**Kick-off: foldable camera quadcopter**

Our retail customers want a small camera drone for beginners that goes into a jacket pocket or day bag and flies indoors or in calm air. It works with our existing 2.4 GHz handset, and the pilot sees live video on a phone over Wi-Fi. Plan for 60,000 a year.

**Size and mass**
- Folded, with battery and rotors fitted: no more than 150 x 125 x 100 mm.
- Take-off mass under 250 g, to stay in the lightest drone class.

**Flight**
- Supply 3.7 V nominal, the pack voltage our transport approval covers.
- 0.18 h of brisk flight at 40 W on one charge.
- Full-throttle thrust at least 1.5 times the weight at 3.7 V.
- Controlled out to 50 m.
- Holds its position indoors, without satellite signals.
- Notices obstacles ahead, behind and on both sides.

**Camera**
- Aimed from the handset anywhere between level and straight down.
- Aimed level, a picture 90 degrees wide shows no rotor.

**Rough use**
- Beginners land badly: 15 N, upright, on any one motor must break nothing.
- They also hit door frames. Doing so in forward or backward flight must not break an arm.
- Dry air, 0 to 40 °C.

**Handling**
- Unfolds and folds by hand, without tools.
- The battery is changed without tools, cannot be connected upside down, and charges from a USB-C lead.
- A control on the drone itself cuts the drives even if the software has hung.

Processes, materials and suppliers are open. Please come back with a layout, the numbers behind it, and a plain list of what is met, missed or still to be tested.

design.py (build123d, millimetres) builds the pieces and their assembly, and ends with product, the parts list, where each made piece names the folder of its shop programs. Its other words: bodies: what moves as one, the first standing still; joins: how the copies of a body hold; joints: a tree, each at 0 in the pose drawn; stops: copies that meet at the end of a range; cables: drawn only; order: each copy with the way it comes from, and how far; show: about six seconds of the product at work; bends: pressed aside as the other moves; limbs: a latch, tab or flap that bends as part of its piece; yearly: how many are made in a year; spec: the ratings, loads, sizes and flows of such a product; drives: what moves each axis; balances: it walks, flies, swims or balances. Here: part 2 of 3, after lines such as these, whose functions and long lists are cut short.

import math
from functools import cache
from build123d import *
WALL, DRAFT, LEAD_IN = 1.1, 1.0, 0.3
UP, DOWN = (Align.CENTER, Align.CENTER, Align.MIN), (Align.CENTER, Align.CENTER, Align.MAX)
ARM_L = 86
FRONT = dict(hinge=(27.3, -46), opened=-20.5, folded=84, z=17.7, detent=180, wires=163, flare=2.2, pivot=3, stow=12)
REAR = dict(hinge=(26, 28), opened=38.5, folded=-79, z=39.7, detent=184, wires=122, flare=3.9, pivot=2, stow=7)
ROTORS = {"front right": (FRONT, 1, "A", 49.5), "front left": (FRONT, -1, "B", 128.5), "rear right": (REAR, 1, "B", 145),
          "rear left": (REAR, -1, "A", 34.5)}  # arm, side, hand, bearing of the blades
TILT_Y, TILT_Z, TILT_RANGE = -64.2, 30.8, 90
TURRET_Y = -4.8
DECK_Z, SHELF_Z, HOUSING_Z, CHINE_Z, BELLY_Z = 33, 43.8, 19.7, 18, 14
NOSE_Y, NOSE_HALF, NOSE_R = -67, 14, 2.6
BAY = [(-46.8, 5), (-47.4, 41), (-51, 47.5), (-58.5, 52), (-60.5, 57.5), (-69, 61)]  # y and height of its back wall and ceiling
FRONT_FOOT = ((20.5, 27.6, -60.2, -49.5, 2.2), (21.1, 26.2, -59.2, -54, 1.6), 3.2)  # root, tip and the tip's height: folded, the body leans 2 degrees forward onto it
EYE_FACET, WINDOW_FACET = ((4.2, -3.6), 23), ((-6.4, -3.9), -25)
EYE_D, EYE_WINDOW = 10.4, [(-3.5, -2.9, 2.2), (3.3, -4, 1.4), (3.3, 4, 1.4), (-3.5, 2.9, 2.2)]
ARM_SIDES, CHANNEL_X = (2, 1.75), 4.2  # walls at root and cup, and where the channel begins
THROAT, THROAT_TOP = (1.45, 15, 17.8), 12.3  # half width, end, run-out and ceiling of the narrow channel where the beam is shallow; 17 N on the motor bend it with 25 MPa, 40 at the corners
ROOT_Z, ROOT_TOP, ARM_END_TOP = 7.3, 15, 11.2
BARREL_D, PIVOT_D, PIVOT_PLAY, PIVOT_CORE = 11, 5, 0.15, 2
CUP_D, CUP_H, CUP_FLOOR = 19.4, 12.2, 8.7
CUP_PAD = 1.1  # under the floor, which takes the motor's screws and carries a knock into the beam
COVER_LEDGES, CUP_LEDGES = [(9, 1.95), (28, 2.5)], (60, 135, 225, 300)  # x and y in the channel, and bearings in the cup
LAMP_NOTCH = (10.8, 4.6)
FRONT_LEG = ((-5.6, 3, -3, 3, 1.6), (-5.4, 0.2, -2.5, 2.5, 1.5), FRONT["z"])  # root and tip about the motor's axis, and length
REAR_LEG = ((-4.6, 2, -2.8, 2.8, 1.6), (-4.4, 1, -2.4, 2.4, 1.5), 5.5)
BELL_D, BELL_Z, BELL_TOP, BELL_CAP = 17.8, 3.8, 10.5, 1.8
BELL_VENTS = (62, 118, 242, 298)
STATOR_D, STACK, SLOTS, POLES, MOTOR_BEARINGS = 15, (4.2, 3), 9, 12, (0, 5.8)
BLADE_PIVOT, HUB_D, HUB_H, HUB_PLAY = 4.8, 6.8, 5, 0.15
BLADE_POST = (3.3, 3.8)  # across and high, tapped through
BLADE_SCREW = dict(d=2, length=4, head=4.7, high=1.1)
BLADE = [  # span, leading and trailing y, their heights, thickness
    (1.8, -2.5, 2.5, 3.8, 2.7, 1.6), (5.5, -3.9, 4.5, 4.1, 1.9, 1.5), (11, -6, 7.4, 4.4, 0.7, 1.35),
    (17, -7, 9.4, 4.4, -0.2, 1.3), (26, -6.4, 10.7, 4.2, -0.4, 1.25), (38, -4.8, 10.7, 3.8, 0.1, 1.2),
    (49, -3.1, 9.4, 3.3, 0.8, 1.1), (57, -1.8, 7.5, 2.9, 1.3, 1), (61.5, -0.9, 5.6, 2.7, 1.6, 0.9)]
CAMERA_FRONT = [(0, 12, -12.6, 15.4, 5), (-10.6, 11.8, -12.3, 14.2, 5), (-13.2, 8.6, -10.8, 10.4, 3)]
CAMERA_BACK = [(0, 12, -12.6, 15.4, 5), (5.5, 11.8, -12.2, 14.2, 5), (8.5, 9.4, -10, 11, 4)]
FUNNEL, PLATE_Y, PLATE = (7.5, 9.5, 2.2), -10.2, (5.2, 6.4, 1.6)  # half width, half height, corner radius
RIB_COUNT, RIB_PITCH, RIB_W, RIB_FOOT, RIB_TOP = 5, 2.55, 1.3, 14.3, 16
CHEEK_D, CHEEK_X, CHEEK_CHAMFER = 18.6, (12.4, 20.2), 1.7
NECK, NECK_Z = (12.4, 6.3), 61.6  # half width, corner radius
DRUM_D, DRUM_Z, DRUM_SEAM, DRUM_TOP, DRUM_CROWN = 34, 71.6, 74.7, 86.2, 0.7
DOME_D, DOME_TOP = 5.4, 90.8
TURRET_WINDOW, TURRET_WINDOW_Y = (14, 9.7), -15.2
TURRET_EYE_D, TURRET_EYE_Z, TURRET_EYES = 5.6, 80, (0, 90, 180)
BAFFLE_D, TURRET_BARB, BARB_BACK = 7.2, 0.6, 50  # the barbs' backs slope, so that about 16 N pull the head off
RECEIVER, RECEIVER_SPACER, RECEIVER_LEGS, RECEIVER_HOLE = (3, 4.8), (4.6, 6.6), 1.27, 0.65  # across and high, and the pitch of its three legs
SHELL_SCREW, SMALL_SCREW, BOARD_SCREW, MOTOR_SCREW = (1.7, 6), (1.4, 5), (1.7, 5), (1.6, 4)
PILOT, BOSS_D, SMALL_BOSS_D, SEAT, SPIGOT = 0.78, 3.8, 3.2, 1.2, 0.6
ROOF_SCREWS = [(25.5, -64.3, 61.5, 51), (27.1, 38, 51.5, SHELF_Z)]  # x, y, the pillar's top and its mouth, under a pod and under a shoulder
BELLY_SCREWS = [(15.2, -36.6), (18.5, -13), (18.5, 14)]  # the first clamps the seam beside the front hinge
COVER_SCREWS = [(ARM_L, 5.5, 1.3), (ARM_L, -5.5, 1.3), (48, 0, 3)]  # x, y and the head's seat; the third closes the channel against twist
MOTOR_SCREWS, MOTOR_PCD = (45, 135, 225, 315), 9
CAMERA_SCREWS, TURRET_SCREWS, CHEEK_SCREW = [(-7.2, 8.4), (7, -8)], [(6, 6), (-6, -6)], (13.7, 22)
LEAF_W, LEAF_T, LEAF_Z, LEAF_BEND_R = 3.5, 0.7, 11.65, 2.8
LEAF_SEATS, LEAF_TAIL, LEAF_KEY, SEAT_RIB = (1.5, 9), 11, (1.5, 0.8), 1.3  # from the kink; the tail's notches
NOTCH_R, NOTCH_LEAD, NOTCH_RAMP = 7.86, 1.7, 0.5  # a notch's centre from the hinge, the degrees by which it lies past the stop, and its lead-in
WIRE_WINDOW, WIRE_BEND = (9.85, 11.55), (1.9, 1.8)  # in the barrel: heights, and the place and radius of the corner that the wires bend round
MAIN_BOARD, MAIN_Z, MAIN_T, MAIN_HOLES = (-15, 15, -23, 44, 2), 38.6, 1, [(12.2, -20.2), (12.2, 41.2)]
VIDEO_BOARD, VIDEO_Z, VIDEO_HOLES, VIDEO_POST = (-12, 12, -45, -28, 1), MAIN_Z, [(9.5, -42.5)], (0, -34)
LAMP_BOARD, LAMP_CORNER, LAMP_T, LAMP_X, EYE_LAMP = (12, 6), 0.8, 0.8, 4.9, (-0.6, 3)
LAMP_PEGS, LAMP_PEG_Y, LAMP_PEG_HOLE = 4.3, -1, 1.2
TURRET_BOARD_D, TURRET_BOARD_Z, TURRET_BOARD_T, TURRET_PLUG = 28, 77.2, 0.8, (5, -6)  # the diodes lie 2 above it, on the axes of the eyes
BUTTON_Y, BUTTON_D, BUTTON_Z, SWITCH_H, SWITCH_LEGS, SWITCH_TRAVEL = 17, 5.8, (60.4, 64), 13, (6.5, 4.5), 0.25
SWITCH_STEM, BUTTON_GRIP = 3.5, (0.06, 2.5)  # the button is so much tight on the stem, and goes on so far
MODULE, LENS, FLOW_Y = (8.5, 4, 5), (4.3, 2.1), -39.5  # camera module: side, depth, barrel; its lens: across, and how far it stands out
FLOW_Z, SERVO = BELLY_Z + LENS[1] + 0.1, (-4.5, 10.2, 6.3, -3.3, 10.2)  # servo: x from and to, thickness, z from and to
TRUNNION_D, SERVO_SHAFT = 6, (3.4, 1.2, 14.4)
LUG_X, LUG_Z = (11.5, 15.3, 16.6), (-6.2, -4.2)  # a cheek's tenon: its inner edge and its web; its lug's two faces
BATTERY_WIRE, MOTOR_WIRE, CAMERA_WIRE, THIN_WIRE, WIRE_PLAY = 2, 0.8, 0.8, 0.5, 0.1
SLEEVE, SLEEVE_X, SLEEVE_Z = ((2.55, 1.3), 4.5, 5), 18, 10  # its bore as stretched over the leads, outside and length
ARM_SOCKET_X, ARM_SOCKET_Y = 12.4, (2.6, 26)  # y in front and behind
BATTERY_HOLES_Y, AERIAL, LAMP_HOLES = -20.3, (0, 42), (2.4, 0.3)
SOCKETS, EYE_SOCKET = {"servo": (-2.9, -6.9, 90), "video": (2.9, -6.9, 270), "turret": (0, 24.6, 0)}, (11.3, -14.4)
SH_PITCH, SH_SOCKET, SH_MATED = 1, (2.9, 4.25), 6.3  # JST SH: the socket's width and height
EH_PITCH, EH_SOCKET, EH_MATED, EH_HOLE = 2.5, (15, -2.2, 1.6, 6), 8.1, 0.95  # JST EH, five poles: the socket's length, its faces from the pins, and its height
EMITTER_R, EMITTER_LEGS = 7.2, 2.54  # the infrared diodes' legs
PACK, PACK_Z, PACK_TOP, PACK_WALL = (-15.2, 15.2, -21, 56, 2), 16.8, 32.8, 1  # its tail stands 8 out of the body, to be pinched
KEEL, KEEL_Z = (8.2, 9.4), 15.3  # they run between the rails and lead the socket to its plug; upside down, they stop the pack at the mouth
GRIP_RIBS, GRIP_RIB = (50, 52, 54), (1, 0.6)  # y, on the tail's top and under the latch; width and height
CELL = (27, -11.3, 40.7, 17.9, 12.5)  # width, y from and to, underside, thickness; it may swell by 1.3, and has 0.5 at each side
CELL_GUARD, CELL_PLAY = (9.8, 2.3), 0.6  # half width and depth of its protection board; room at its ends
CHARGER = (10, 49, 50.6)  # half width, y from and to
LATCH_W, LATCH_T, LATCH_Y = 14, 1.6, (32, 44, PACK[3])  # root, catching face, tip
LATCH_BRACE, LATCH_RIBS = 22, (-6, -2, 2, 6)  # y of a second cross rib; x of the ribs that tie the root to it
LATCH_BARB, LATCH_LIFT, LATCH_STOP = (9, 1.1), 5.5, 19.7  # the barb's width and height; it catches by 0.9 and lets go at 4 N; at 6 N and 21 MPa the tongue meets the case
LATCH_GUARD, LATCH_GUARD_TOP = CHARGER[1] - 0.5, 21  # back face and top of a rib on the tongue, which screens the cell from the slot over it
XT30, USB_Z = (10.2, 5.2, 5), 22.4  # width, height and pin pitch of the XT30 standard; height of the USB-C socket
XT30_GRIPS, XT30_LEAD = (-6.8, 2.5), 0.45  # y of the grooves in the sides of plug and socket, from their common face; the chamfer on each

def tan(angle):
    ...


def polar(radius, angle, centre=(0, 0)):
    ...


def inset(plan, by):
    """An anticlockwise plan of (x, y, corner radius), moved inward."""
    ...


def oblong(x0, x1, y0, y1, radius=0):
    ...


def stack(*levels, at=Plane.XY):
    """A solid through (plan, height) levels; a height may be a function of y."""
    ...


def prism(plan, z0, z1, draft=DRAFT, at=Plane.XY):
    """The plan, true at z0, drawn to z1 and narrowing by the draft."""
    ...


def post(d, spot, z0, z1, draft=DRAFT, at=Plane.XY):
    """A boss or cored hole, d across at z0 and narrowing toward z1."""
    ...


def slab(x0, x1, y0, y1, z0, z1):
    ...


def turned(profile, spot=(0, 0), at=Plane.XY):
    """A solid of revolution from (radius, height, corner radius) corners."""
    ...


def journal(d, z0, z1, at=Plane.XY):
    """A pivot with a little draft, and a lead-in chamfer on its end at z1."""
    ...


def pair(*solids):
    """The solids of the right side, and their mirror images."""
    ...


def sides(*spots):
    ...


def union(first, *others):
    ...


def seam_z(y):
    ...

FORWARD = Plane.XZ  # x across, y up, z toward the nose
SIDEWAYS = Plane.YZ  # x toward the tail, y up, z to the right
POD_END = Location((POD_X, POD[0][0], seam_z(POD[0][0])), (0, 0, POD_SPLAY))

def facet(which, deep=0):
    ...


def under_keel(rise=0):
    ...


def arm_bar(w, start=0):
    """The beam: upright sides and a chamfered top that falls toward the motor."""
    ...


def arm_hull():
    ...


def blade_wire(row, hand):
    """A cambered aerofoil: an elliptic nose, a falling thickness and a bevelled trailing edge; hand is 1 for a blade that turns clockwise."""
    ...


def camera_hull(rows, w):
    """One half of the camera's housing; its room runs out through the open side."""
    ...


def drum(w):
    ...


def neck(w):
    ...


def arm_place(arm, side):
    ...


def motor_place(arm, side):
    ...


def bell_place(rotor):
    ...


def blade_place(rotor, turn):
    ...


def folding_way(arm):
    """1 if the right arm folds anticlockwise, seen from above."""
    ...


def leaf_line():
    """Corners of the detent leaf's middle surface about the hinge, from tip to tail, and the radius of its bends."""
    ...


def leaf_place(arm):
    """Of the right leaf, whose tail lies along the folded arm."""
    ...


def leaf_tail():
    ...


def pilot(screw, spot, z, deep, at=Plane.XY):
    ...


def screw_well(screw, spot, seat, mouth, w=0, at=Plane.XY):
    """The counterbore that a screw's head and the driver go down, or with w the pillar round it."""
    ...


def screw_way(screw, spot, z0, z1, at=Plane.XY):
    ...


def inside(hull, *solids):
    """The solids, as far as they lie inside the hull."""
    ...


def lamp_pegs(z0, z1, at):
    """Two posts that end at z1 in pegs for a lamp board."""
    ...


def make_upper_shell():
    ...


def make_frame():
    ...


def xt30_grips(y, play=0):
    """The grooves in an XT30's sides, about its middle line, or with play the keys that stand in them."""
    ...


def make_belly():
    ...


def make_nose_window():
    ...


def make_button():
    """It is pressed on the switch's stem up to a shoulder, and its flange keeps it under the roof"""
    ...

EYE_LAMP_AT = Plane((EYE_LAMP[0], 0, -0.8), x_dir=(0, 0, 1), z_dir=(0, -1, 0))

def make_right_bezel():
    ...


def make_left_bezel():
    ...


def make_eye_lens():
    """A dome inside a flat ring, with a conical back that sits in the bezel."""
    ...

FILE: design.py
def make_eye_window():
    with BuildPart() as window:
        add(stack(*((inset(EYE_WINDOW, 0.04 - (z + 0.8) * 0.62), z) for z in (-1.85, -0.8))))
    return window.part


# ---------------------------------------------------------------- arms
def arm_room(w):
    floor = CUP_FLOOR - CUP_PAD - w
    half, start, end, run_out = THROAT[0] + WALL - w, CHANNEL_X + w - WALL, *THROAT[1:]
    jaw = [(0, -6, 0), (run_out, -6, 0), (run_out, -half - 1.2, 0), (end, -half, 0), (start, -half, half - 0.1)]
    haunch = prism([*jaw, *((x, -y, r) for x, y, r in reversed(jaw))], ROOT_TOP, -6, 0.6)
    channel = arm_bar(w, 2).cut(haunch, slab(0, end, -9, 9, THROAT_TOP + WALL - w, 20), slab(ARM_L - CUP_D / 2 + WALL - w, ARM_L + 1, -9, 9, floor, 20))
    return union(channel, post(CUP_D - 2 * w, (ARM_L, 0), -1, floor))


def wire_window(arm):
    """The slot through the barrel in which the wires bend as the arm folds. It leaves a web on each side, and a thick floor for the lower pivot."""
    (z0, z1), (corner, radius), half, end = WIRE_WINDOW, WIRE_BEND, THROAT[0] - 0.05, CHANNEL_X + 1.6
    plan = [(-20, -arm["flare"] - 0.3, 0), (-6, -arm["flare"], 0), (0, -half - 0.1, 8), (end, -half + 0.05, 0), (end, half - 0.05, 0), (corner, half, radius),
            (corner + 0.8, 7, 0), (-20, 7.3, 0)]
    taper = [(oblong(-9, 9, z0 + x * tan(0.6), z1 - x * tan(0.6)), x) for x in (-21, end + 1)]
    return (prism(plan, z0 - 1, z1 + 1, 0) & stack(*taper, at=SIDEWAYS)).solids()[0]


def notch_spots(arm):
    """Where the leaf's nose drops in: opened, and folded."""
    lead = folding_way(arm) * NOTCH_LEAD
    return polar(NOTCH_R, arm["detent"] - arm["opened"] + lead), polar(NOTCH_R, arm["detent"] - arm["folded"] - lead)


def notch_ramp(arm, grown=0):
    """The lead-in under the opened arm's notch."""
    r = LEAF_BEND_R + LEAF_T - 0.05
    return turned([(0, ROOT_Z - 1, 0), (r + NOTCH_RAMP * 2 + grown, ROOT_Z - 1, 0), (r + grown, ROOT_Z + 1, 0), (0, ROOT_Z + 1, 0)], notch_spots(arm)[0])


def pivot(z0, z1):
    """From the barrel's face at z0 to its end at z1, with a round root and a lead-in."""
    way, r = math.copysign(1, z1 - z0), PIVOT_D / 2
    end = r - abs(z1 - z0) * tan(0.6)
    return turned([(0, z0 - way * 0.5, 0), (r + 0.6, z0 - way * 0.5, 0), (r + 0.6, z0, 0), (r, z0, 0.5), (end, z1 - way * LEAD_IN, 0), (end - LEAD_IN, z1, 0), (0, z1, 0)])


def lamp_notch():
    wide, high = LAMP_NOTCH
    return prism(oblong(-wide / 2, wide / 2, -2, high, 0.9), ARM_L + 5, ARM_L + 12, 0, SIDEWAYS)


def lamp_relief():
    """The pad under the cup's floor leaves room for the lamp board."""
    seat = CUP_FLOOR - WALL
    return post(CUP_D - 2 * WALL, (ARM_L, 0), -1, seat) & prism(oblong(ARM_L + LAMP_X - 0.15, ARM_L + 20, -20, 20), 0, seat, 0.6)


def right_arm(arm):
    """A channel that is open below, between the hinge's barrel and the motor's cup."""
    notch, top, low = 2 * (LEAF_BEND_R + LEAF_T) + 0.08, ROOT_TOP + arm["pivot"], ROOT_Z - arm["pivot"]
    with BuildPart() as part:
        add(arm_hull())
        add([arm_room(WALL), under_keel(), wire_window(arm), lamp_notch()], mode=Mode.SUBTRACT)
        add([post(CUP_D - 2 * WALL - 0.45, (ARM_L, 0), CUP_H, CUP_FLOOR), lamp_relief()], mode=Mode.SUBTRACT)
        # Both pivots, detent notches, ledges and bosses for the cover, and the motor's holes
        add([pivot(ROOT_TOP, top), pivot(ROOT_Z, low)])
        add([post(PIVOT_CORE, (0, 0), top, ROOT_TOP + 0.7), post(PIVOT_CORE, (0, 0), low, ROOT_Z - 0.9)], mode=Mode.SUBTRACT)
        add([*(post(notch, spot, ROOT_TOP + 0.5, end, 0.6) for spot, end in zip(notch_spots(arm), (ROOT_Z - 1, LEAF_Z - 0.35))), notch_ramp(arm)], mode=Mode.SUBTRACT)
        spots = [(x, s * y) for x, y in COVER_LEDGES for s in (1, -1)]
        add(inside(arm_bar(WALL / 2), *(prism(oblong(x - 0.5, x + 0.5, y - 0.7, y + 0.7), 0, 20, -0.6) - under_keel(WALL) for x, y in spots)))
        rib = prism(oblong(ARM_L + CUP_D / 2 - WALL - 0.8, ARM_L + CUP_D / 2 - WALL + 0.3, -0.4, 0.4), WALL + 0.05, CUP_FLOOR - 0.5, -0.6)
        add([rib.rotate(Axis((ARM_L, 0, 0), (0, 0, 1)), bearing) for bearing in CUP_LEDGES])
        add(inside(arm_room(WALL / 2), *(post(2 * SMALL_SCREW[0], (x, y), z + SEAT, ROOT_TOP, -DRAFT) for x, y, z in COVER_SCREWS)))
        add([pilot(SMALL_SCREW, (x, y), z + SEAT, 4.3) for x, y, z in COVER_SCREWS], mode=Mode.SUBTRACT)
        with Locations((ARM_L, 0, CUP_FLOOR - WALL / 2)):
            Cylinder(2, 4, mode=Mode.SUBTRACT)
            with Locations(*(polar(MOTOR_PCD / 2, a) for a in MOTOR_SCREWS)):
                Cylinder(MOTOR_SCREW[0] / 2 + 0.1, 4, mode=Mode.SUBTRACT)
        add(prism(oblong(ARM_L - 6.5, ARM_L - 4.8, -1.45, 1.45, 0.7), CUP_FLOOR - 3, CUP_FLOOR + 1, 0), mode=Mode.SUBTRACT)
    return part.part


def left_arm(right):
    with BuildPart() as part:
        add(right)
        mirror(about=Plane.XZ, mode=Mode.REPLACE)
    return part.part


@cache
def make_front_right_arm():
    return right_arm(FRONT)


def make_front_left_arm():
    return left_arm(make_front_right_arm())


@cache
def make_rear_right_arm():
    return right_arm(REAR)


def make_rear_left_arm():
    return left_arm(make_rear_right_arm())


def leg(sizes, w=0):
    root, tip, long = sizes
    return stack((inset(oblong(*root), w), 0.5 + w * 2), (inset(oblong(*tip), w), w - long), at=Plane((ARM_L, 0, 0)))


def cover_wells(w):
    """The wells for the screws' heads, or with w the cups round them."""
    return [post(2 * SMALL_SCREW[0] + 0.1 + 1.8 * w / WALL, (x, y), z + w * SEAT / WALL, -1, -0.6) for x, y, z in COVER_SCREWS]


def arm_cover(sizes):
    """It lies in the arm's open side and carries the leg; its screws are sunk."""
    with BuildPart() as cover:
        add([arm_room(WALL + 0.06) & under_keel(WALL), *cover_wells(WALL)])
        add(under_keel(), mode=Mode.SUBTRACT)
        add((foot := leg(sizes)).fillet(0.8, foot.edges().group_by(Axis.Z)[0]))
        add([leg(sizes, WALL), *cover_wells(0), *(screw_way(SMALL_SCREW, (x, y), z - 1, z + 2) for x, y, z in COVER_SCREWS)], mode=Mode.SUBTRACT)
    return cover.part


def make_front_arm_cover():
    return arm_cover(FRONT_LEG)


def make_rear_arm_cover():
    return arm_cover(REAR_LEG)


LAMP_AT = Plane((0, 0, WALL + 0.1 + LAMP_BOARD[1] / 2 + LAMP_PEG_Y), x_dir=(0, 1, 0), z_dir=(1, 0, 0))


def make_lamp_window():
    """About the motor's axis."""
    wide, high = LAMP_NOTCH
    with BuildPart() as window:
        Cylinder(CUP_D / 2 - 0.1, 10)
        add(prism(oblong(-wide / 2 + 0.05, wide / 2 - 0.05, 0, high - 0.05, 0.85), 4, 12, 0, SIDEWAYS), mode=Mode.INTERSECT)
        Cylinder(CUP_D / 2 - WALL - 0.05, 10, mode=Mode.SUBTRACT)
        add(lamp_pegs(9, LAMP_X + LAMP_T, LAMP_AT))
        Cylinder(CUP_D / 2 - 0.1, 12, mode=Mode.INTERSECT)
    return window.part


def make_wire_sleeve():
    """Stretched from a bore of 1.5 over the five leads, which it grips just before the hinge"""
    bore, outside, long = SLEEVE
    with BuildPart() as sleeve:
        with BuildSketch(SIDEWAYS):
            Circle(outside / 2)
            RectangleRounded(*bore, 0.4, mode=Mode.SUBTRACT)
        extrude(amount=long)
    return sleeve.part


def make_detent_leaf():
    """It is the same either way up."""
    (corners, r), (wide, deep) = leaf_line(), LEAF_KEY
    with BuildPart() as leaf:
        with BuildSketch():
            with BuildLine():
                FilletPolyline(*corners, radius=r)
            trace(line_width=LEAF_T)
        extrude(amount=LEAF_W / 2, both=True)
        with Locations(leaf_tail()), Locations((LEAF_SEATS[1], 0, LEAF_W / 2), (LEAF_SEATS[1], 0, -LEAF_W / 2)):
            Box(wide, 2 * LEAF_T, 2 * deep, mode=Mode.SUBTRACT)
    return leaf.part


# ---------------------------------------------------------------- rotors
def blade(hand):
    with BuildPart() as part:
        add(Solid.make_loft([blade_wire(row, hand) for row in BLADE]))
        with Locations((0, 0, HUB_PLAY / 2)):
            Cylinder(HUB_D / 2, HUB_H - HUB_PLAY / 2, align=UP)
        with Locations((0, 0, HUB_H)):
            CounterBoreHole((BLADE_POST[0] + HUB_PLAY) / 2, (BLADE_SCREW["head"] + HUB_PLAY) / 2, HUB_H - BLADE_POST[1] + HUB_PLAY / 2)
    return part.part


def make_blade_a():
    return blade(1)


def make_blade_b():
    return blade(-1)


def make_blade_screw():
    """Its head seats on the bell's post, so that the blade stays free."""
    return pan_screw(**BLADE_SCREW, point=0.2, edge=0.3, cross=3.6)


# The motor is a bought 1503 outrunner with nine slots and twelve magnets
def make_motor_base():
    with BuildPart() as base:
        with BuildSketch():
            Circle(3.4)
            for bearing in (45, 135):
                SlotCenterToCenter(MOTOR_PCD, 3.4, rotation=bearing)
            with PolarLocations(MOTOR_PCD / 2, 4, 45):
                Circle(MOTOR_SCREW[0] / 2, mode=Mode.SUBTRACT)
        extrude(amount=2)
        Cylinder(2.7, 7.8, align=UP)
        Cylinder(1.6, 20, mode=Mode.SUBTRACT)
        with Locations(*((0, 0, z) for z in MOTOR_BEARINGS)):
            Cylinder(2, 2, align=UP, mode=Mode.SUBTRACT)
    return base.part


def make_motor_stator():
    with BuildPart() as stator:
        with BuildSketch(Plane.XY.offset(STACK[0])):
            Circle(STATOR_D / 2)
            Circle(STATOR_D / 2 - 0.6, mode=Mode.SUBTRACT)
            with PolarLocations(STATOR_D / 2, SLOTS, 180 / SLOTS):
                Rectangle(2, 1.1, mode=Mode.SUBTRACT)
            with PolarLocations(5.2, SLOTS):
                Rectangle(4, 1.2)
            Circle(3.7)
            Circle(2.7, mode=Mode.SUBTRACT)
        extrude(amount=STACK[1])
    return stator.part


def make_motor_winding():
    """Nine coils, and the turns that lead from one to the next."""
    middle = STACK[0] + STACK[1] / 2
    with BuildPart() as winding:
        with BuildSketch(Plane.YZ.offset(3.9)):
            with Locations((0, middle)):
                RectangleRounded(2.6, STACK[1] + 2, 1.1)
                Rectangle(1.25, STACK[1] + 0.05, mode=Mode.SUBTRACT)
        coil = extrude(amount=2.8, mode=Mode.PRIVATE)
        with PolarLocations(0, SLOTS):
            add(coil)
        with Locations((0, 0, STACK[0] - 1)):
            Torus(4.6, 0.4)
    return winding.part


def make_motor_bearing():
    with BuildPart() as bearing:
        add(turned([(0.75, 0, 0), (2, 0, 0), (2, 2, 0), (1.65, 2, 0), (1.65, 1.85, 0), (1.1, 1.85, 0), (1.1, 2, 0), (0.75, 2, 0)]))
    return bearing.part


def make_motor_bell():
    """Steel ring, vented cap with two posts, shaft and clip."""
    r, cap = BELL_D / 2, BELL_TOP - BELL_CAP
    with BuildPart() as bell:
        add(turned([(0, -0.9, 0), (0.75, -0.9, 0), (0.75, -0.5, 0), (1.4, -0.5, 0), (1.4, -0.1, 0), (0.75, -0.1, 0), (0.75, 7.9, 0), (1.1, 7.9, 0), (1.6, cap, 0),
                    (r - 0.5, cap, 0), (r - 0.5, BELL_Z, 0),
                    (r, BELL_Z, 0), (r, BELL_TOP, 0.5), (0.7, BELL_TOP, 0), (0.7, BELL_TOP - 0.8, 0), (0, BELL_TOP - 0.8, 0)]))
        for bearing in BELL_VENTS:
            add(prism([(2.2, 0, 1.2), (7.5, -3.3, 1.5), (7.5, 3.3, 1.5)], cap - 0.1, BELL_TOP + 1, 0).rotate(Axis.Z, bearing), mode=Mode.SUBTRACT)
        with Locations(*((x, y, BELL_TOP + BLADE_POST[1]) for x, y in sides((BLADE_PIVOT, 0)))):
            Cylinder(BLADE_POST[0] / 2, BLADE_POST[1], align=DOWN)
            Hole(BLADE_SCREW["d"] / 2, BLADE_POST[1] + BELL_CAP + 0.1)
    return bell.part


def make_motor_magnets():
    """Twelve magnets in their bed of glue."""
    with BuildPart() as magnets:
        with BuildSketch(Plane.XY.offset(BELL_Z + 0.2)):
            Circle(BELL_D / 2 - 0.5)
            Circle(STATOR_D / 2 + 0.15, mode=Mode.SUBTRACT)
            with PolarLocations(STATOR_D / 2, POLES):
                Rectangle(1.5, 0.8, mode=Mode.SUBTRACT)
        extrude(amount=3.6)
    return magnets.part


# ---------------------------------------------------------------- camera
def funnel(w):
    """The funnel round the lens, with the plate's seat at its bottom."""
    plan = lambda half, high, r: inset(oblong(-half, half, -high, high, r), -w)
    return stack((plan(*FUNNEL), -CAMERA_FRONT[-1][0] + 0.02), (plan(*PLATE), -PLATE_Y), (inset(plan(*PLATE), 0.05), -PLATE_Y - 1 - w), at=FORWARD)


def rib_bed(w, way):
    half = RIB_COUNT * RIB_PITCH / 2 + 0.7
    return prism(oblong(-half - w, half + w, RIB_FOOT - w, 22), way * 1.5, -way * 14, -0.6, FORWARD)


def camera_room(rows, w):
    way = math.copysign(1, rows[-1][0])
    return camera_hull(rows, w).cut(rib_bed(w, way), *([funnel(w), slab(-20, 20, -20, w - 11.3, -20, 20)] if way < 0 else [])).solids()[0]


def trunnion_holes():
    return post(TRUNNION_D + 0.25, (0, 0), -15, 15, 0, SIDEWAYS)


def camera_ribs(profile):
    ribs = []
    for k in range(RIB_COUNT):
        x = (k - (RIB_COUNT - 1) / 2) * RIB_PITCH
        ribs.append(stack(*((oblong(x - RIB_W / 2 + abs(y) / 90, x + RIB_W / 2 - abs(y) / 90, RIB_FOOT - 0.6, z), -y) for y, z in profile), at=FORWARD))
    return ribs


def make_camera_front():
    back_of_seat, half = PLATE_Y + 1 + WALL, MODULE[0] / 2 + 0.05
    with BuildPart() as front:
        add(camera_hull(CAMERA_FRONT, 0))
        add([funnel(0), rib_bed(0, -1), camera_room(CAMERA_FRONT, WALL), trunnion_holes()], mode=Mode.SUBTRACT)
        add(camera_ribs([(0, RIB_TOP), (-8.4, RIB_TOP - 0.2), (-9.8, RIB_FOOT - 0.1)]))
        # The module's pocket, screw bosses, and a peg that holds the servo down
        add(prism(oblong(-half - 1, half + 1, -half - 1, half + 1, 1), -back_of_seat - 2, -back_of_seat + 0.5, -DRAFT, FORWARD))
        add([prism(oblong(-half, half, -half, half), -back_of_seat, -back_of_seat - 3, 0, FORWARD), post(MODULE[2] + 0.3, (0, 0), 6, 11, 0, FORWARD)],
            mode=Mode.SUBTRACT)
        add(inside(camera_room(CAMERA_FRONT, WALL / 2), *(post(SMALL_BOSS_D, spot, 0, 12, -0.6, FORWARD) for spot in CAMERA_SCREWS),
                   post(2, (4, 8.4), SERVO[2] / 2 + 0.03, 12, -0.6, FORWARD)))
        add([pilot(SMALL_SCREW, spot, 0, 7, FORWARD) for spot in CAMERA_SCREWS], mode=Mode.SUBTRACT)
    return front.part


def make_camera_back():
    x0, x1, thick, z0, z1 = SERVO
    room = camera_room(CAMERA_BACK, WALL / 2)
    with BuildPart() as back:
        add(camera_hull(CAMERA_BACK, 0))
        add([rib_bed(0, 1), camera_room(CAMERA_BACK, WALL), trunnion_holes()], mode=Mode.SUBTRACT)
        add(camera_ribs([(0, RIB_TOP), (2.5, RIB_TOP - 0.3), (5, RIB_FOOT - 0.1)]))
        # Two notched ribs that take the servo, and the screws' pillars
        ribs = [prism(oblong(x - 0.5, x + 0.5, z0 - 1.2, z1 + 1.2), -0.5, -10, -0.6, FORWARD) - slab(x0, x1, -1, thick / 2, z0 - 0.03,
                z1 + 0.03) for x in (x0 + 2.5, x1 - 2)]
        add(inside(room, *ribs, *(screw_well(SMALL_SCREW, spot, -SEAT, -10, WALL, FORWARD) for spot in CAMERA_SCREWS)))
        add([s for spot in CAMERA_SCREWS for s in (screw_well(SMALL_SCREW, spot, -SEAT, -10, 0, FORWARD), screw_way(SMALL_SCREW, spot, -2, 1, FORWARD))],
            mode=Mode.SUBTRACT)
    return back.part


def make_lens_plate():
    """The camera's own lens looks out through its hole, inside a low ring."""
    half, high, r = PLATE
    with BuildPart() as plate:
        add(prism(oblong(-half + 0.1, half - 0.1, -high + 0.1, high - 0.1, r), 0, 1))
        Cylinder(LENS[0] / 2 + 0.55, 1.2, align=UP)
        add(post(LENS[0] + 0.2, (0, 0), 0, 2, -DRAFT), mode=Mode.SUBTRACT)
    return plate.part


def cheek_hull(w):
    """The right cheek: a drum, and the arm that reaches back to the body."""
    (x0, x1), r = CHEEK_X, CHEEK_D / 2 - w
    barrel = turned([(0, x0 - w, 0), (r, x0 - w, 0), (r - 0.1, x1 - CHEEK_CHAMFER - w * 0.4, 0.4), (r - CHEEK_CHAMFER + w * 0.6, x1 - w, 0.4), (0, x1 - w, 0)],
                    at=SIDEWAYS)
    reach = BAY[0][0] - 0.8 - TILT_Y
    return union(barrel, prism(inset([(0, -8, 0), (reach, -6.8, 1.5), (reach, 6.4, 2.5), (0, 8.4, 0)], w), x0 - w, LUG_X[2] - w, DRAFT, SIDEWAYS))


def cheek_wire_way():
    return slab(CHEEK_X[0] - 1, LUG_X[1] - 0.05, 12, 19, LUG_Z[1], 1.8)


def cheek():
    with BuildPart() as part:
        add(cheek_hull(0))
        add([cheek_hull(WALL), cheek_wire_way()], mode=Mode.SUBTRACT)
        # A tenon, whose lug is screwed to the belly and whose web bears on the deck; a pad that leans on the front foot; two ribs; the trunnion
        (inner, web, outer), end = LUG_X, CHEEK_SCREW[1] + 2.2
        add(prism([(CHEEK_X[0], 15.6, 0), (outer, 15.6, 0), (outer, end, 0), (inner, end, 0), (inner, 18.6, 0), (CHEEK_X[0], 17.7, 0)], *LUG_Z, 0))
        add(prism(oblong(web, outer, 15.6, end), LUG_Z[1], DECK_Z - TILT_Z - 0.05, 0.6))
        add(prism(oblong(6, 7.4, -1.5, 1.5), CHEEK_X[1] - 0.5, FRONT_FOOT[0][0] + 0.03, DRAFT, SIDEWAYS))
        add(inside(cheek_hull(WALL / 2) - slab(0, CHEEK_X[0], -30, 30, -30, 30),
                   *(prism(oblong(y, 17, z, z + WALL), CHEEK_X[0], CHEEK_X[1], -0.6, SIDEWAYS) for y, z in ((3, LUG_Z[1] - WALL - 0.1), (1, 1.9)))))
        add(screw_way(SMALL_SCREW, CHEEK_SCREW, -8, -3), mode=Mode.SUBTRACT)
        add([journal(TRUNNION_D + 0.05, 13, SERVO[1] + 0.5, SIDEWAYS), post(TRUNNION_D + 1.2, (0, 0), CAMERA_FRONT[0][1] + 0.1, CHEEK_X[1] - 0.5, -0.6, SIDEWAYS)])
    return part.part


def servo_shaft(play, x0, x1):
    d, flat, _ = SERVO_SHAFT
    return post(d + 2 * play, (0, 0), x0, x1, 0, SIDEWAYS) - slab(0, 30, -5, 5, flat + play, 5)


def make_drive_cheek():
    """The servo's shaft crushes two ribs on the flat of its bore by 0.1, which takes the play out"""
    _, flat, end = SERVO_SHAFT
    with BuildPart() as part:
        add(cheek())
        add([servo_shaft(0.03, 10, end + 0.2), post(2.4, (0, 0), 14, CHEEK_X[1] - WALL, 0.6, SIDEWAYS)], mode=Mode.SUBTRACT)
        add([prism([(SERVO[1] + 0.6, flat + 0.1, 0), (SERVO[1] + 1.4, flat - 0.1, 0), (end + 0.3, flat - 0.1, 0), (end + 0.3, flat + 0.1, 0)], y - 0.25, y + 0.25, 0, FORWARD)
             for y in (-0.8, 0.8)])
    return part.part

def make_pivot_cheek():
    """The leads pass along its hollow trunnion and leave through a slot"""
    with BuildPart() as part:
        add(cheek())
        add([post(4, (0, 0), 10, CHEEK_X[1] - WALL, 0.6, SIDEWAYS), prism(oblong(0, 5, -1.5, 1.5), 10, CHEEK_X[1] - WALL, 0.6, SIDEWAYS)], mode=Mode.SUBTRACT)
        mirror(about=Plane.YZ, mode=Mode.REPLACE)
    return part.part


def make_servo_case():
    x0, x1, thick, z0, z1 = SERVO
    with BuildPart() as case:
        add(prism(oblong(-thick / 2, thick / 2, z0, z1, 0.6), x0, x1, 0, SIDEWAYS))
        add(post(2.05, (0, 0), x1 - 3, x1, 0, SIDEWAYS), mode=Mode.SUBTRACT)
    return case.part


def make_servo_output():
    with BuildPart() as output:
        add([servo_shaft(0, SERVO[1] + 0.05, SERVO_SHAFT[2]), post(2, (0, 0), SERVO[1] - 2.9, SERVO[1] + 1, 0, SIDEWAYS)])
    return output.part


def make_camera_module():
    """The barrel, with its domed lens, points to +z."""
    (side, deep, barrel), r, out = MODULE, LENS[0] / 2, LENS[1]
    with BuildPart() as module:
        Box(side, side, deep, align=DOWN)
        add(turned([(0, 0, 0), (barrel / 2, 0, 0), (barrel / 2, 1, 0), (r, 1, 0), (r, out - 0.3, 0), (r / 2, out, 6), (0, out, 0)]))
    return module.part


# ---------------------------------------------------------------- turret, about its own axis
def turret_slits():
    """They free a tongue on each side of the neck."""
    return pair(*(prism(oblong(NECK[0] - 2.6, NECK[0] + 1, y - 0.55, y + 0.55), NECK_Z - 1, DRUM_Z - 1.5, 0.6) for y in (-4, 4)))


def make_turret_base():
    out, top, catch = NECK[0] - 0.2, TURRET_BOARD_Z, NECK_Z - WALL - 0.05 - TURRET_BARB / tan(BARB_BACK)
    with BuildPart() as base:
        add(neck(0))
        add([neck(WALL), *turret_slits(), *pair(slab(out - 2.4, out - WALL, -4, 4, NECK_Z - 1, NECK_Z + WALL + 0.01))], mode=Mode.SUBTRACT)
        # Barbs, the lip that centres the cap, the window's sill and the screws' pillars
        barb = [(out - WALL, catch - 2, 0), (out - 0.2, catch - 2, 0), (NECK[0] + TURRET_BARB, catch - 0.3, 0), (NECK[0] + TURRET_BARB, catch, 0),
                (out - 0.05, catch + (TURRET_BARB + 0.25) / tan(BARB_BACK), 0), (out - 0.05, NECK_Z + 0.5, 0), (out - WALL, NECK_Z + 0.5, 0)]
        add(pair(prism(barb, -3.3, 3.3, 0, FORWARD)))
        r = DRUM_D / 2 - WALL - 0.08
        add(turned([(r - 0.9, DRUM_Z + 1, 0), (r + 0.4, DRUM_Z + 1.9, 0), (r + 0.4, DRUM_SEAM, 0), (r, DRUM_SEAM, 0), (r - 0.05, DRUM_SEAM + 1.2, 0),
                    (r - 0.85, DRUM_SEAM + 1.2, 0)]))
        add(slab(-TURRET_WINDOW[0] / 2 - 0.5, TURRET_WINDOW[0] / 2 + 0.5, -20, -10, DRUM_SEAM, 80), mode=Mode.SUBTRACT)
        add([screw_well(SMALL_SCREW, spot, top - SEAT, NECK_Z + 0.5, WALL) for spot in TURRET_SCREWS])
        add([s for spot in TURRET_SCREWS for s in (screw_well(SMALL_SCREW, spot, top - SEAT, NECK_Z - 1), screw_way(SMALL_SCREW, spot, top - 2, top + 1))],
            mode=Mode.SUBTRACT)
        with Locations((*TURRET_PLUG, NECK_Z)):
            Box(1.4, 7.4, 3, mode=Mode.SUBTRACT)
    return base.part


def turret_eye_plane(bearing):
    return Plane((0, 0, TURRET_EYE_Z), x_dir=(0, 0, 1), z_dir=(*polar(1, bearing), 0))


def turret_window_notch():
    return prism(oblong(-TURRET_WINDOW[0] / 2 - 0.1, TURRET_WINDOW[0] / 2 + 0.1, -20, -10), DRUM_SEAM - 1, DRUM_SEAM + TURRET_WINDOW[1], 0.6)


def make_turret_cap():
    with BuildPart() as cap:
        add(drum(0))
        add([drum(WALL), turret_window_notch(), post(DOME_D + 0.1, (0, 0), 80, 90, 0)], mode=Mode.SUBTRACT)
        add([post(TURRET_EYE_D + 0.1, (0, 0), 14, 20, 0, turret_eye_plane(bearing)) for bearing in TURRET_EYES], mode=Mode.SUBTRACT)
        # Screw bosses, and a tube that stands on the board and shuts the emitters' light out of the dome
        board = TURRET_BOARD_Z + TURRET_BOARD_T
        add([post(SMALL_BOSS_D, spot, board, DRUM_TOP - 0.2, -0.6) for spot in TURRET_SCREWS])
        add(post(BAFFLE_D + 1.9, (0, 0), board, DRUM_TOP + 0.1, -0.6) - post(BAFFLE_D, (0, 0), board, DRUM_TOP + 1, 0.6))
        add([pilot(SMALL_SCREW, spot, board, 6) for spot in TURRET_SCREWS], mode=Mode.SUBTRACT)
    return cap.part


def make_turret_window():
    wide, high = TURRET_WINDOW
    with BuildPart() as window:
        add(prism(oblong(-wide / 2 + 0.05, wide / 2 - 0.05, -high / 2 + 0.03, high / 2 - 0.03, 0.5), -WALL, 0, 0))
        add(turned([(0, -0.5, 0), (2.65, -0.5, 0), (2.6, 0.3, 0), (1.7, 0.3, 0), (1.4, 0.05, 0), (0.6, 0.4, 1.5), (0, 0.4, 0)]))
    return window.part


def make_turret_eye():
    r = TURRET_EYE_D / 2
    with BuildPart() as eye:
        add(turned([(0, -WALL, 0), (r, -WALL, 0), (r, 0.25, 0.3), (1, 0.6, 6), (0, 0.6, 0)]))
    return eye.part


def make_turret_dome():
    """Over the infrared receiver; z = 0 is the underside of the cap's top."""
    r, top = DOME_D / 2, DOME_TOP - (DRUM_TOP + DRUM_CROWN - WALL)
    with BuildPart() as dome:
        add(turned([(r - 1, -1, 0), (r + 0.7, -1, 0), (r + 0.7, -0.02, 0), (r, -0.02, 0), (r - 0.06, top, r - 0.2), (0, top, 0), (0, top - 1, 0),
                    (r - 1.06, top - 1, r - 1.2)]))
    return dome.part


def make_infrared_receiver():
    """On a black spacer, so that its head stands above the cap, inside the dome, and sees all round"""
    (d, high), (spacer, rise) = RECEIVER, RECEIVER_SPACER
    with BuildPart() as receiver:
        add(turned([(0, 0, 0), (spacer / 2, 0, 0), (spacer / 2, rise, 0), (d / 2, rise, 0), (d / 2, rise + high, d / 2 - 0.05), (0, rise + high, 0)]))
        with GridLocations(RECEIVER_LEGS, 1, 3, 1):
            Box(0.4, 0.4, TURRET_BOARD_T + 1.2, align=DOWN)
    return receiver.part


def pins(z0, z1):
    return [slab(-0.25, 0.25, y - 0.25, y + 0.25, z0, z1) for y in (-3, -1, 1, 3)]


def make_turret_plug():
    """A stacking header of 2 mm pitch under the turret's board."""
    with BuildPart() as plug:
        Box(2, 8, 2, align=DOWN)
        add([slab(-1, 1, -4, 4, NECK_Z + WALL + 0.2 - TURRET_BOARD_Z, NECK_Z + WALL + 2.2 - TURRET_BOARD_Z), *pins(NECK_Z - 3.2 - TURRET_BOARD_Z, 1.8)])
    return plug.part


def make_turret_socket():
    with BuildPart() as socket:
        Box(2.4, 8.4, 4.3, align=DOWN)
        add(pins(-6.3, -4))
        add(pins(-3.5, 1), mode=Mode.SUBTRACT)
    return socket.part


# ---------------------------------------------------------------- battery
def pack_hull(w):
    box = prism(inset(oblong(*PACK), w), PACK_Z + PACK_WALL - w, PACK_TOP - w, 0.6)
    return box.fillet(1.5 - w, box.edges().group_by(Axis.Z)[-1])


def pack_notches():
    """For the XT30 socket in front, and for the USB-C socket and the latch behind."""
    return [slab(-XT30[0] / 2 - 0.05, XT30[0] / 2 + 0.05, PACK[2] - 1, PACK[2] + 2, PACK_Z, PACK_Z + PACK_WALL + XT30[1] + 0.05),
            slab(-4.55, 4.55, PACK[3] - 2, PACK[3] + 1, PACK_Z, USB_Z + 1.65),
            slab(-LATCH_W / 2 - 0.4, LATCH_W / 2 + 0.4, PACK[3] - 2, PACK[3] + 1, PACK_Z, LATCH_STOP)]


def grip_ribs(half, z, way):
    """Across the pack's tail, standing up (1) or down (-1) from the height z."""
    wide, high = GRIP_RIB
    return [prism(oblong(-half, half, y - wide * 0.7, y + wide * 0.7, 0.6), z - way * 0.2, z + way * high, 15) for y in GRIP_RIBS]


def make_battery_case():
    with BuildPart() as case:
        add([pack_hull(0), *grip_ribs(PACK[1] - 3, PACK_TOP, 1)])
        add([pack_hull(WALL), *pack_notches()], mode=Mode.SUBTRACT)
        # Ribs before and behind the charger, which take the push of a USB plug
        half, y0, y1 = CHARGER
        ribs = [prism(oblong(half - 1.6, PACK[1], y, y + PACK_WALL), USB_Z - 3, PACK_TOP, -0.5) for y in (y0 - PACK_WALL - 0.15, y1 + 0.15)]
        add(pair(*inside(pack_hull(WALL / 2), *ribs)))
    return case.part


def latch_room():
    """The lid is open over the tongue, which lifts without touching the cell."""
    return slab(-KEEL[0], KEEL[0], LATCH_Y[0], PACK[3] + 20, KEEL_Z + LATCH_T, PACK_Z + PACK_WALL + 1)


def make_battery_lid():
    """The case's floor, with two keels, and between them the latch: a tongue on a braced cross rib, whose barb drops into a window in the belly."""
    (root, catch, tip), (wide, high), top = LATCH_Y, LATCH_BARB, PACK_Z + PACK_WALL
    with BuildPart() as lid:
        add(prism(oblong(*PACK), top, PACK_Z))
        add(slab(-KEEL[0], KEEL[0], root, tip + 1, KEEL_Z, top), mode=Mode.SUBTRACT)
        keel = [(KEEL[0] - 0.8, PACK[2] + 1, 0), (KEEL[1] - 0.8, PACK[2] + 1, 0), (KEEL[1], PACK[2] + 6, 0), (KEEL[1], tip - 0.5, 0), (KEEL[0], tip - 0.5, 0), (KEEL[0], PACK[2] + 6, 0)]
        add([*pair(prism(keel, PACK_Z + 0.5, KEEL_Z)), slab(-KEEL[0] - 0.5, KEEL[0] + 0.5, root - LATCH_T, root, KEEL_Z, PACK_Z + 0.5)])
        braces = [oblong(x - WALL / 2, x + WALL / 2, LATCH_BRACE, root - 1) for x in LATCH_RIBS]
        add([prism(rib, PACK_Z + 0.5, KEEL_Z) for rib in (*braces, oblong(-KEEL[0] - 0.5, KEEL[0] + 0.5, LATCH_BRACE - WALL, LATCH_BRACE + 0.1))])
        add([prism(oblong(-LATCH_W / 2, LATCH_W / 2, root - 1, tip), KEEL_Z + LATCH_T, KEEL_Z), *grip_ribs(LATCH_W / 2 - 0.5, KEEL_Z, -1)])
        add(prism(oblong(-LATCH_W / 2, LATCH_W / 2, LATCH_GUARD - WALL, LATCH_GUARD), KEEL_Z + LATCH_T, LATCH_GUARD_TOP, 0.6))
        barb = [(catch - 3, KEEL_Z), (catch - 0.5, KEEL_Z - high), (catch, KEEL_Z - high), (catch, KEEL_Z + 0.5), (catch - 3, KEEL_Z + 0.5)]
        add(prism([(y, z, 0) for y, z in barb], -wide / 2, wide / 2, 0, SIDEWAYS))
        # Cheeks with keys for the socket, stops clear of the cell's ends, and short ribs that locate the case
        add(pair(prism(oblong(XT30[0] / 2 + 0.1, XT30[0] / 2 + 1.1, PACK[2] + 1.2, PACK[2] + 3.9), top + 3, top - 0.5, -0.6)))
        add([PLUG_AT * key for key in xt30_grips(XT30_GRIPS[1], 0.05)])
        stops, inner = (CELL[1] - CELL_PLAY - PACK_WALL, CELL[2] + CELL_PLAY), PACK[1] - WALL - 0.1
        add(pair(*(prism(oblong(CELL_GUARD[0] + 0.6, inner - 1.1, y, y + PACK_WALL), top + 4, top - 0.5, -0.6) for y in stops)))
        add(pair(*(prism(oblong(inner - PACK_WALL, inner, y, y + 3.5), top - 0.5, top + 1.2) for y in (stops[0] - 4.8, stops[1] + 2.2))))
    return lid.part


def make_cell():
    """A pouch, with its protection board folded onto the front end."""
    (wide, y0, y1, z, thick), (half, deep) = CELL, CELL_GUARD
    with BuildPart() as cell:
        add([prism(oblong(-wide / 2, wide / 2, z, z + thick, 2.5), -y1, -y0, 0, FORWARD), slab(-half, half, y0 - deep, y0, z + 1, z + thick - 1)])
    return cell.part


def make_charger():
    """A small board behind the cell, with its USB-C socket."""
    with BuildPart() as charger:
        add(slab(-CHARGER[0], *CHARGER, USB_Z - 2.6, USB_Z + 8))
        add(prism(oblong(-4.47, 4.47, USB_Z - 1.6, USB_Z + 1.6, 1.5), -PACK[3] + 0.1, -CHARGER[1] - 1, 0, FORWARD))
        add(prism(oblong(-4.17, 4.17, USB_Z - 1.28, USB_Z + 1.28, 1.2), -PACK[3], -PACK[3] + 5, 0, FORWARD), mode=Mode.SUBTRACT)
        add(slab(-3.3, 3.3, PACK[3] - 5.5, PACK[3] - 1.2, USB_Z - 0.35, USB_Z + 0.35))
    return charger.part


XT30_NOSE = oblong(-4.3, 4.3, -1.8, 1.8, 1)


def make_battery_socket():
    """Its nose points to -y."""
    wide, high, pitch = XT30
    with BuildPart() as socket:
        add([slab(-wide / 2, wide / 2, 0, 4, -high / 2, high / 2), stack((XT30_NOSE, 0), (XT30_NOSE, 4.7), (inset(XT30_NOSE, XT30_LEAD), 5.5), at=FORWARD)])
        add([post(2.4, spot, -4, -6, 0, FORWARD) for spot in sides((pitch / 2, 0))])
        add([*(post(2, spot, 0, 6, 0, FORWARD) for spot in sides((pitch / 2, 0))), *xt30_grips(XT30_GRIPS[1])], mode=Mode.SUBTRACT)
    return socket.part


def make_battery_plug():
    """Its mouth lies on y = 0, and its solder cups point up."""
    wide, high, pitch = XT30
    with BuildPart() as plug:
        add(slab(-wide / 2, wide / 2, -9.8, 0, -high / 2, high / 2))
        mouth = inset(XT30_NOSE, -0.06)
        add([stack((inset(mouth, -XT30_LEAD), 0), (mouth, 0.8), (mouth, 5.6), at=FORWARD), *xt30_grips(XT30_GRIPS[0])], mode=Mode.SUBTRACT)
        add([s for x, _ in sides((pitch / 2, 0)) for s in (post(2, (x, 0), 0.6, 6, 0, FORWARD), post(2.4, (x, -7.6), 0, high / 2 + 2, 0))])
    return plug.part


# ---------------------------------------------------------------- boards, switch and screws
def make_main_board():
    with BuildPart() as board:
        add(prism(oblong(*MAIN_BOARD), 0, MAIN_T, 0))
        with Locations(*sides(*MAIN_HOLES)):
            Hole((BOARD_SCREW[0] + 0.3) / 2)
        with Locations((0, BUTTON_Y)), GridLocations(*SWITCH_LEGS, 2, 2):
            Hole(0.55)
        with Locations(*sides(*((ARM_SOCKET_X, y) for y in ARM_SOCKET_Y))), GridLocations(1, EH_PITCH, 1, 5):
            Hole(EH_HOLE / 2)
        with Locations(*sides((XT30[2] / 2, BATTERY_HOLES_Y))):
            Hole((BATTERY_WIRE + WIRE_PLAY) / 2)
        with Locations(AERIAL):
            Hole((THIN_WIRE + WIRE_PLAY) / 2)
    return board.part


def make_turret_board():
    with BuildPart() as board:
        Cylinder(TURRET_BOARD_D / 2, TURRET_BOARD_T, align=UP)
        with Locations(*TURRET_SCREWS):
            Hole((SMALL_SCREW[0] + 0.2) / 2)
        with Locations(TURRET_PLUG), GridLocations(1, 2, 1, 4):
            Hole(0.4)
        with PolarLocations(EMITTER_R, 4), GridLocations(1, EMITTER_LEGS, 1, 2):
            Hole(0.45)
        with GridLocations(RECEIVER_LEGS, 1, 3, 1):
            Hole(RECEIVER_HOLE / 2)
    return board.part


def make_lamp_board():
    with BuildPart() as board:
        with BuildSketch():
            RectangleRounded(*LAMP_BOARD, LAMP_CORNER)
            with Locations(*sides((LAMP_PEGS, LAMP_PEG_Y))):
                Circle(LAMP_PEG_HOLE / 2, mode=Mode.SUBTRACT)
            with Locations(*sides(LAMP_HOLES)):
                Circle((THIN_WIRE + WIRE_PLAY) / 2, mode=Mode.SUBTRACT)
        extrude(amount=LAMP_T)
    return board.part


def make_video_board():
    """A bought Wi-Fi video unit with a shield can and two camera sockets."""
    x0, x1, y0, y1, _ = VIDEO_BOARD
    with BuildPart() as board:
        add([prism(oblong(*VIDEO_BOARD), 0, 0.8, 0), slab(-6.5, 6.5, y0 + 1, y1 - 5, 0.8, 2.8), *pair(slab(3, x1 - 1, y1 - 3.6, y1 - 0.4, 0.8, 2))])
        with Locations(*sides(*VIDEO_HOLES)):
            Hole(1)
    return board.part


def plug_nose(half, play, z0, z1):
    """The keyed section that a small plug and its socket share."""
    return union(slab(-half - play, half + play, -0.9 - play, 0.7 + play, z0, z1), *pair(slab(half - 0.6 - play, half + play, 0, 1.1 + play, z0, z1)))


def small_socket(poles):
    with BuildPart() as socket:
        Box((poles + 2) * SH_PITCH, *SH_SOCKET, align=UP)
        add(plug_nose((poles + 1) * SH_PITCH / 2, 0.03, 1.1, SH_MATED), mode=Mode.SUBTRACT)
    return socket.part


def small_plug(poles):
    half = (poles + 1) * SH_PITCH / 2
    with BuildPart() as plug:
        add([plug_nose(half, 0, 1.2, SH_MATED), slab(-half, half, -1.4, 1.4, SH_SOCKET[1], SH_MATED)])
    return plug.part


def make_lead_socket():
    return small_socket(4)


def make_lead_plug():
    return small_plug(4)


def make_eye_socket():
    return small_socket(2)


def make_eye_plug():
    return small_plug(2)


def arm_plug_nose(play, z0, z1):
    """Its two ribs let it in one way round only."""
    half, y0, y1, _ = EH_SOCKET[0] / 2 - 0.75, *EH_SOCKET[1:]
    return union(slab(-half - play, half + play, y0 + 0.6 - play, y1 - 0.55 + play, z0, z1), *pair(slab(half - 1.6 - play, half - 0.6 + play, y0 - play, 0, z0, z1)))


def make_arm_socket():
    long, y0, y1, high = EH_SOCKET
    with BuildPart() as socket:
        add(slab(-long / 2, long / 2, y0, y1, 0, high))
        add(arm_plug_nose(0.03, 1.5, EH_MATED), mode=Mode.SUBTRACT)
        with GridLocations(EH_PITCH, 1, 5, 1):
            Box(0.6, 0.6, 3.2, align=DOWN)
    return socket.part


def make_arm_plug():
    long, y0, y1, high = EH_SOCKET
    with BuildPart() as plug:
        add([arm_plug_nose(0, 1.6, EH_MATED), slab(0.25 - long / 2, long / 2 - 0.25, y0, y1, high, EH_MATED)])
    return plug.part


def make_switch_body():
    with BuildPart() as body:
        Box(6, 6, 3.5, align=UP)
        with Locations((0, 0, 3.5)):
            Cylinder(1.85, 2.6, mode=Mode.SUBTRACT)
        with Locations((0, 0, 1.3)), GridLocations(*SWITCH_LEGS, 2, 2):
            Box(0.6, 0.7, 4.8, align=DOWN)
    return body.part


def make_switch_button():
    with BuildPart() as button:
        with Locations((0, 0, 2.7)):
            Cylinder(SWITCH_STEM / 2, SWITCH_H - 2.7, align=UP)
    return button.part


def cross_recess(wide, top):
    return [stack((oblong(-wide / 2, wide / 2, -0.25, 0.25), top + 0.01), (oblong(-0.5, 0.5, -0.2, 0.2), top - wide * 0.27)).rotate(Axis.Z, a) for a in (0, 90)]


def pan_screw(d, length, head, high, point, edge=None, cross=None):
    with BuildPart() as screw:
        add(turned([(0, -length, 0), (d / 2 - point / 2, -length, 0), (d / 2, point - length, 0), (d / 2, 0, 0), (head / 2, 0, 0), (head / 2, high, edge or high / 2),
                    (0, high, 0)]))
        add(cross_recess(cross or head / 2, high), mode=Mode.SUBTRACT)
    return screw.part


def tapping_screw(d, length):
    return pan_screw(d, length, 1.9 * d, 0.83 * d, 0.8 * d)


def make_shell_screw():
    return tapping_screw(*SHELL_SCREW)


def make_small_screw():
    return tapping_screw(*SMALL_SCREW)


def make_board_screw():
    return tapping_screw(*BOARD_SCREW)


def make_motor_screw():
    return pan_screw(*MOTOR_SCREW, 3.2, 1.3, 0.2)

# ---------------------------------------------------------------- where the pieces go
ARMS = [arm_place(arm, side) for arm, side, _, _ in ROTORS.values()]
MOTORS = [motor_place(arm, side) for arm, side, _, _ in ROTORS.values()]
BLADES = {hand: [(rotor, turn) for rotor in ROTORS for turn in (0, 180) if ROTORS[rotor][2] == hand] for hand in "AB"}
CAMERA, TURRET, HEAD_DOWN = Pos(0, TILT_Y, TILT_Z), Pos(0, TURRET_Y, 0), Rot(180, 0, 0)
PLUG_AT, SWITCH_AT = Pos(0, PACK[2], PACK_Z + PACK_WALL + XT30[1] / 2), Pos(0, BUTTON_Y, MAIN_Z + MAIN_T)

BOARD_TOP = MAIN_Z + MAIN_T
SOCKET_AT = {name: Location((x, y, BOARD_TOP), (0, 0, turn)) for name, (x, y, turn) in SOCKETS.items()}
ARM_SOCKETS = [Location((side * ARM_SOCKET_X, ARM_SOCKET_Y[arm is REAR], BOARD_TOP), (0, 0, -90 * side)) for arm, side, _, _ in ROTORS.values()]
EYE_SOCKETS = [Pos(*spot, BOARD_TOP) for spot in sides(EYE_SOCKET)]


def other_side(place):
    """The same place on the left side, for a piece that is symmetric about its own XZ plane."""
    plane, flip = Plane(place), lambda v: Vector(-v.X, v.Y, v.Z)
    return Location(Plane(flip(plane.origin), x_dir=flip(plane.x_dir), z_dir=flip(plane.z_dir)))


def either_side(place):
    return [place, other_side(place)]


LEAVES = [place for arm in (FRONT, REAR) for place in (leaf_place(arm), other_side(leaf_place(arm)) * HEAD_DOWN)]
ARM_LAMPS = [place * Pos(ARM_L, 0, 0) * Location(LAMP_AT) * Pos(0, -LAMP_PEG_Y, LAMP_X) for place in ARMS]
EYE_PEGS = POD_END * Location(EYE_LAMP_AT)
EYE_LAMPS = [place * Pos(0, -LAMP_PEG_Y, -EYE_LAMP[1] - LAMP_T) for place in (EYE_PEGS, other_side(EYE_PEGS) * Rot(0, 0, 180))]

if __name__ == "__main__":
    front_cover, rear_cover, lamp_window, lamp_board, leaf = make_front_arm_cover(), make_rear_arm_cover(), make_lamp_window(), make_lamp_board(), make_detent_leaf()
    base, stator, winding, bearing, bell, magnets = make_motor_base(), make_motor_stator(), make_motor_winding(), make_motor_bearing(), make_motor_bell(), make_motor_magnets()
    blade_a, blade_b, lens, window, eye, module = make_blade_a(), make_blade_b(), make_eye_lens(), make_eye_window(), make_turret_eye(), make_camera_module()
    shell_screw, small_screw, board_screw, motor_screw, blade_screw = make_shell_screw(), make_small_screw(), make_board_screw(), make_motor_screw(), make_blade_screw()
    assembly = Compound(children=[
        Location() * make_belly(),  # Belly-1
        Location() * make_frame(),  # Frame-1
        Location() * make_upper_shell(),  # Upper shell-1
        *[Pos(*spot, z - SPIGOT - SEAT) * HEAD_DOWN * shell_screw for x, y, z, _ in ROOF_SCREWS for spot in sides((x, y))],  # Shell screw
        *[Pos(*spot, DECK_Z - SEAT) * HEAD_DOWN * shell_screw for spot in sides(*BELLY_SCREWS)],  # Shell screw
        Pos(0, NOSE_Y + 0.1, seam_z(NOSE_Y) + 0.02) * make_nose_window(),  # Nose window-1
        Pos(0, BUTTON_Y, 0) * make_button(),  # Power button-1
        POD_END * make_right_bezel(),  # Right bezel-1
        other_side(POD_END) * Rot(0, 0, 180) * make_left_bezel(),  # Left bezel-1
        *[place * lens for place in either_side(POD_END * Location(facet(EYE_FACET)))],  # Eye lens
        *[place * window for place in either_side(POD_END * Location(facet(WINDOW_FACET)))],  # Eye window
        ARMS[0] * make_front_right_arm(),  # Front right arm-1
        ARMS[1] * make_front_left_arm(),  # Front left arm-1
        ARMS[2] * make_rear_right_arm(),  # Rear right arm-1
        ARMS[3] * make_rear_left_arm(),  # Rear left arm-1
        *[place * front_cover for place in ARMS[:2]],  # Front arm cover
        *[place * rear_cover for place in ARMS[2:]],  # Rear arm cover
        *[place * Pos(*seat) * HEAD_DOWN * small_screw for place in ARMS for seat in COVER_SCREWS],  # Small screw
        *[place * Pos(ARM_L, 0, 0) * lamp_window for place in ARMS],  # Lamp window
        *[place * lamp_board for place in ARM_LAMPS + EYE_LAMPS],  # Lamp board
        *[place * Pos(SLEEVE_X, 0, SLEEVE_Z) * make_wire_sleeve() for place in ARMS],  # Wire sleeve
        *[place * leaf for place in LEAVES],  # Detent leaf
        *[place * base for place in MOTORS],  # Motor base
        *[place * stator for place in MOTORS],  # Motor stator
        *[place * winding for place in MOTORS],  # Motor winding
        *[place * Pos(0, 0, z) * bearing for place in MOTORS for z in MOTOR_BEARINGS],  # Motor bearing
        *[bell_place(rotor) * bell for rotor in ROTORS],  # Motor bell
        *[bell_place(rotor) * magnets for rotor in ROTORS],  # Motor magnets
        *[place * Pos(*polar(MOTOR_PCD / 2, a), -WALL - CUP_PAD) * HEAD_DOWN * motor_screw for place in MOTORS for a in MOTOR_SCREWS],  # Motor screw
        *[blade_place(*which) * blade_a for which in BLADES["A"]],  # Blade A
        *[blade_place(*which) * blade_b for which in BLADES["B"]],  # Blade B
        *[blade_place(rotor, turn) * Pos(0, 0, BLADE_POST[1]) * blade_screw for rotor in ROTORS for turn in (0, 180)],  # Blade screw
        CAMERA * make_camera_front(),  # Camera front-1
        CAMERA * make_camera_back(),  # Camera back-1
        CAMERA * Location(FORWARD.offset(-PLATE_Y - 1)) * make_lens_plate(),  # Lens plate-1
        CAMERA * Location(FORWARD.offset(-PLATE_Y - 1 - WALL)) * module,  # Camera module-1
        Pos(0, FLOW_Y, FLOW_Z) * HEAD_DOWN * module,  # Camera module-2
        CAMERA * make_servo_case(),  # Servo case-1
        CAMERA * make_servo_output(),  # Servo output-1
        CAMERA * make_drive_cheek(),  # Drive cheek-1
        CAMERA * make_pivot_cheek(),  # Pivot cheek-1
        *[CAMERA * Location(FORWARD) * Pos(*spot, -SEAT) * HEAD_DOWN * small_screw for spot in CAMERA_SCREWS],  # Small screw
        *[CAMERA * Pos(*spot, LUG_Z[1]) * small_screw for spot in sides(CHEEK_SCREW)],  # Small screw
        TURRET * make_turret_base(),  # Turret base-1
        TURRET * make_turret_cap(),  # Turret cap-1
        TURRET * Pos(0, TURRET_WINDOW_Y, DRUM_SEAM + TURRET_WINDOW[1] / 2) * Location(FORWARD) * make_turret_window(),  # Turret window-1
        *[TURRET * Location(turret_eye_plane(b).offset(DRUM_D / 2 - 0.35)) * eye for b in TURRET_EYES],  # Turret eye
        TURRET * Pos(0, 0, DRUM_TOP + DRUM_CROWN - WALL) * make_turret_dome(),  # Turret dome-1
        TURRET * Pos(0, 0, TURRET_BOARD_Z) * make_turret_board(),  # Turret board-1
        TURRET * Pos(0, 0, TURRET_BOARD_Z + TURRET_BOARD_T) * make_infrared_receiver(),  # Infrared receiver-1
        TURRET * Pos(*TURRET_PLUG, TURRET_BOARD_Z) * make_turret_plug(),  # Turret plug-1
        TURRET * Pos(*TURRET_PLUG, NECK_Z) * make_turret_socket(),  # Turret socket-1
        *[TURRET * Pos(*spot, TURRET_BOARD_Z - SEAT) * HEAD_DOWN * small_screw for spot in TURRET_SCREWS],  # Small screw
        Pos(0, 0, MAIN_Z) * make_main_board(),  # Main board-1
        Pos(0, 0, VIDEO_Z) * make_video_board(),  # Video board-1
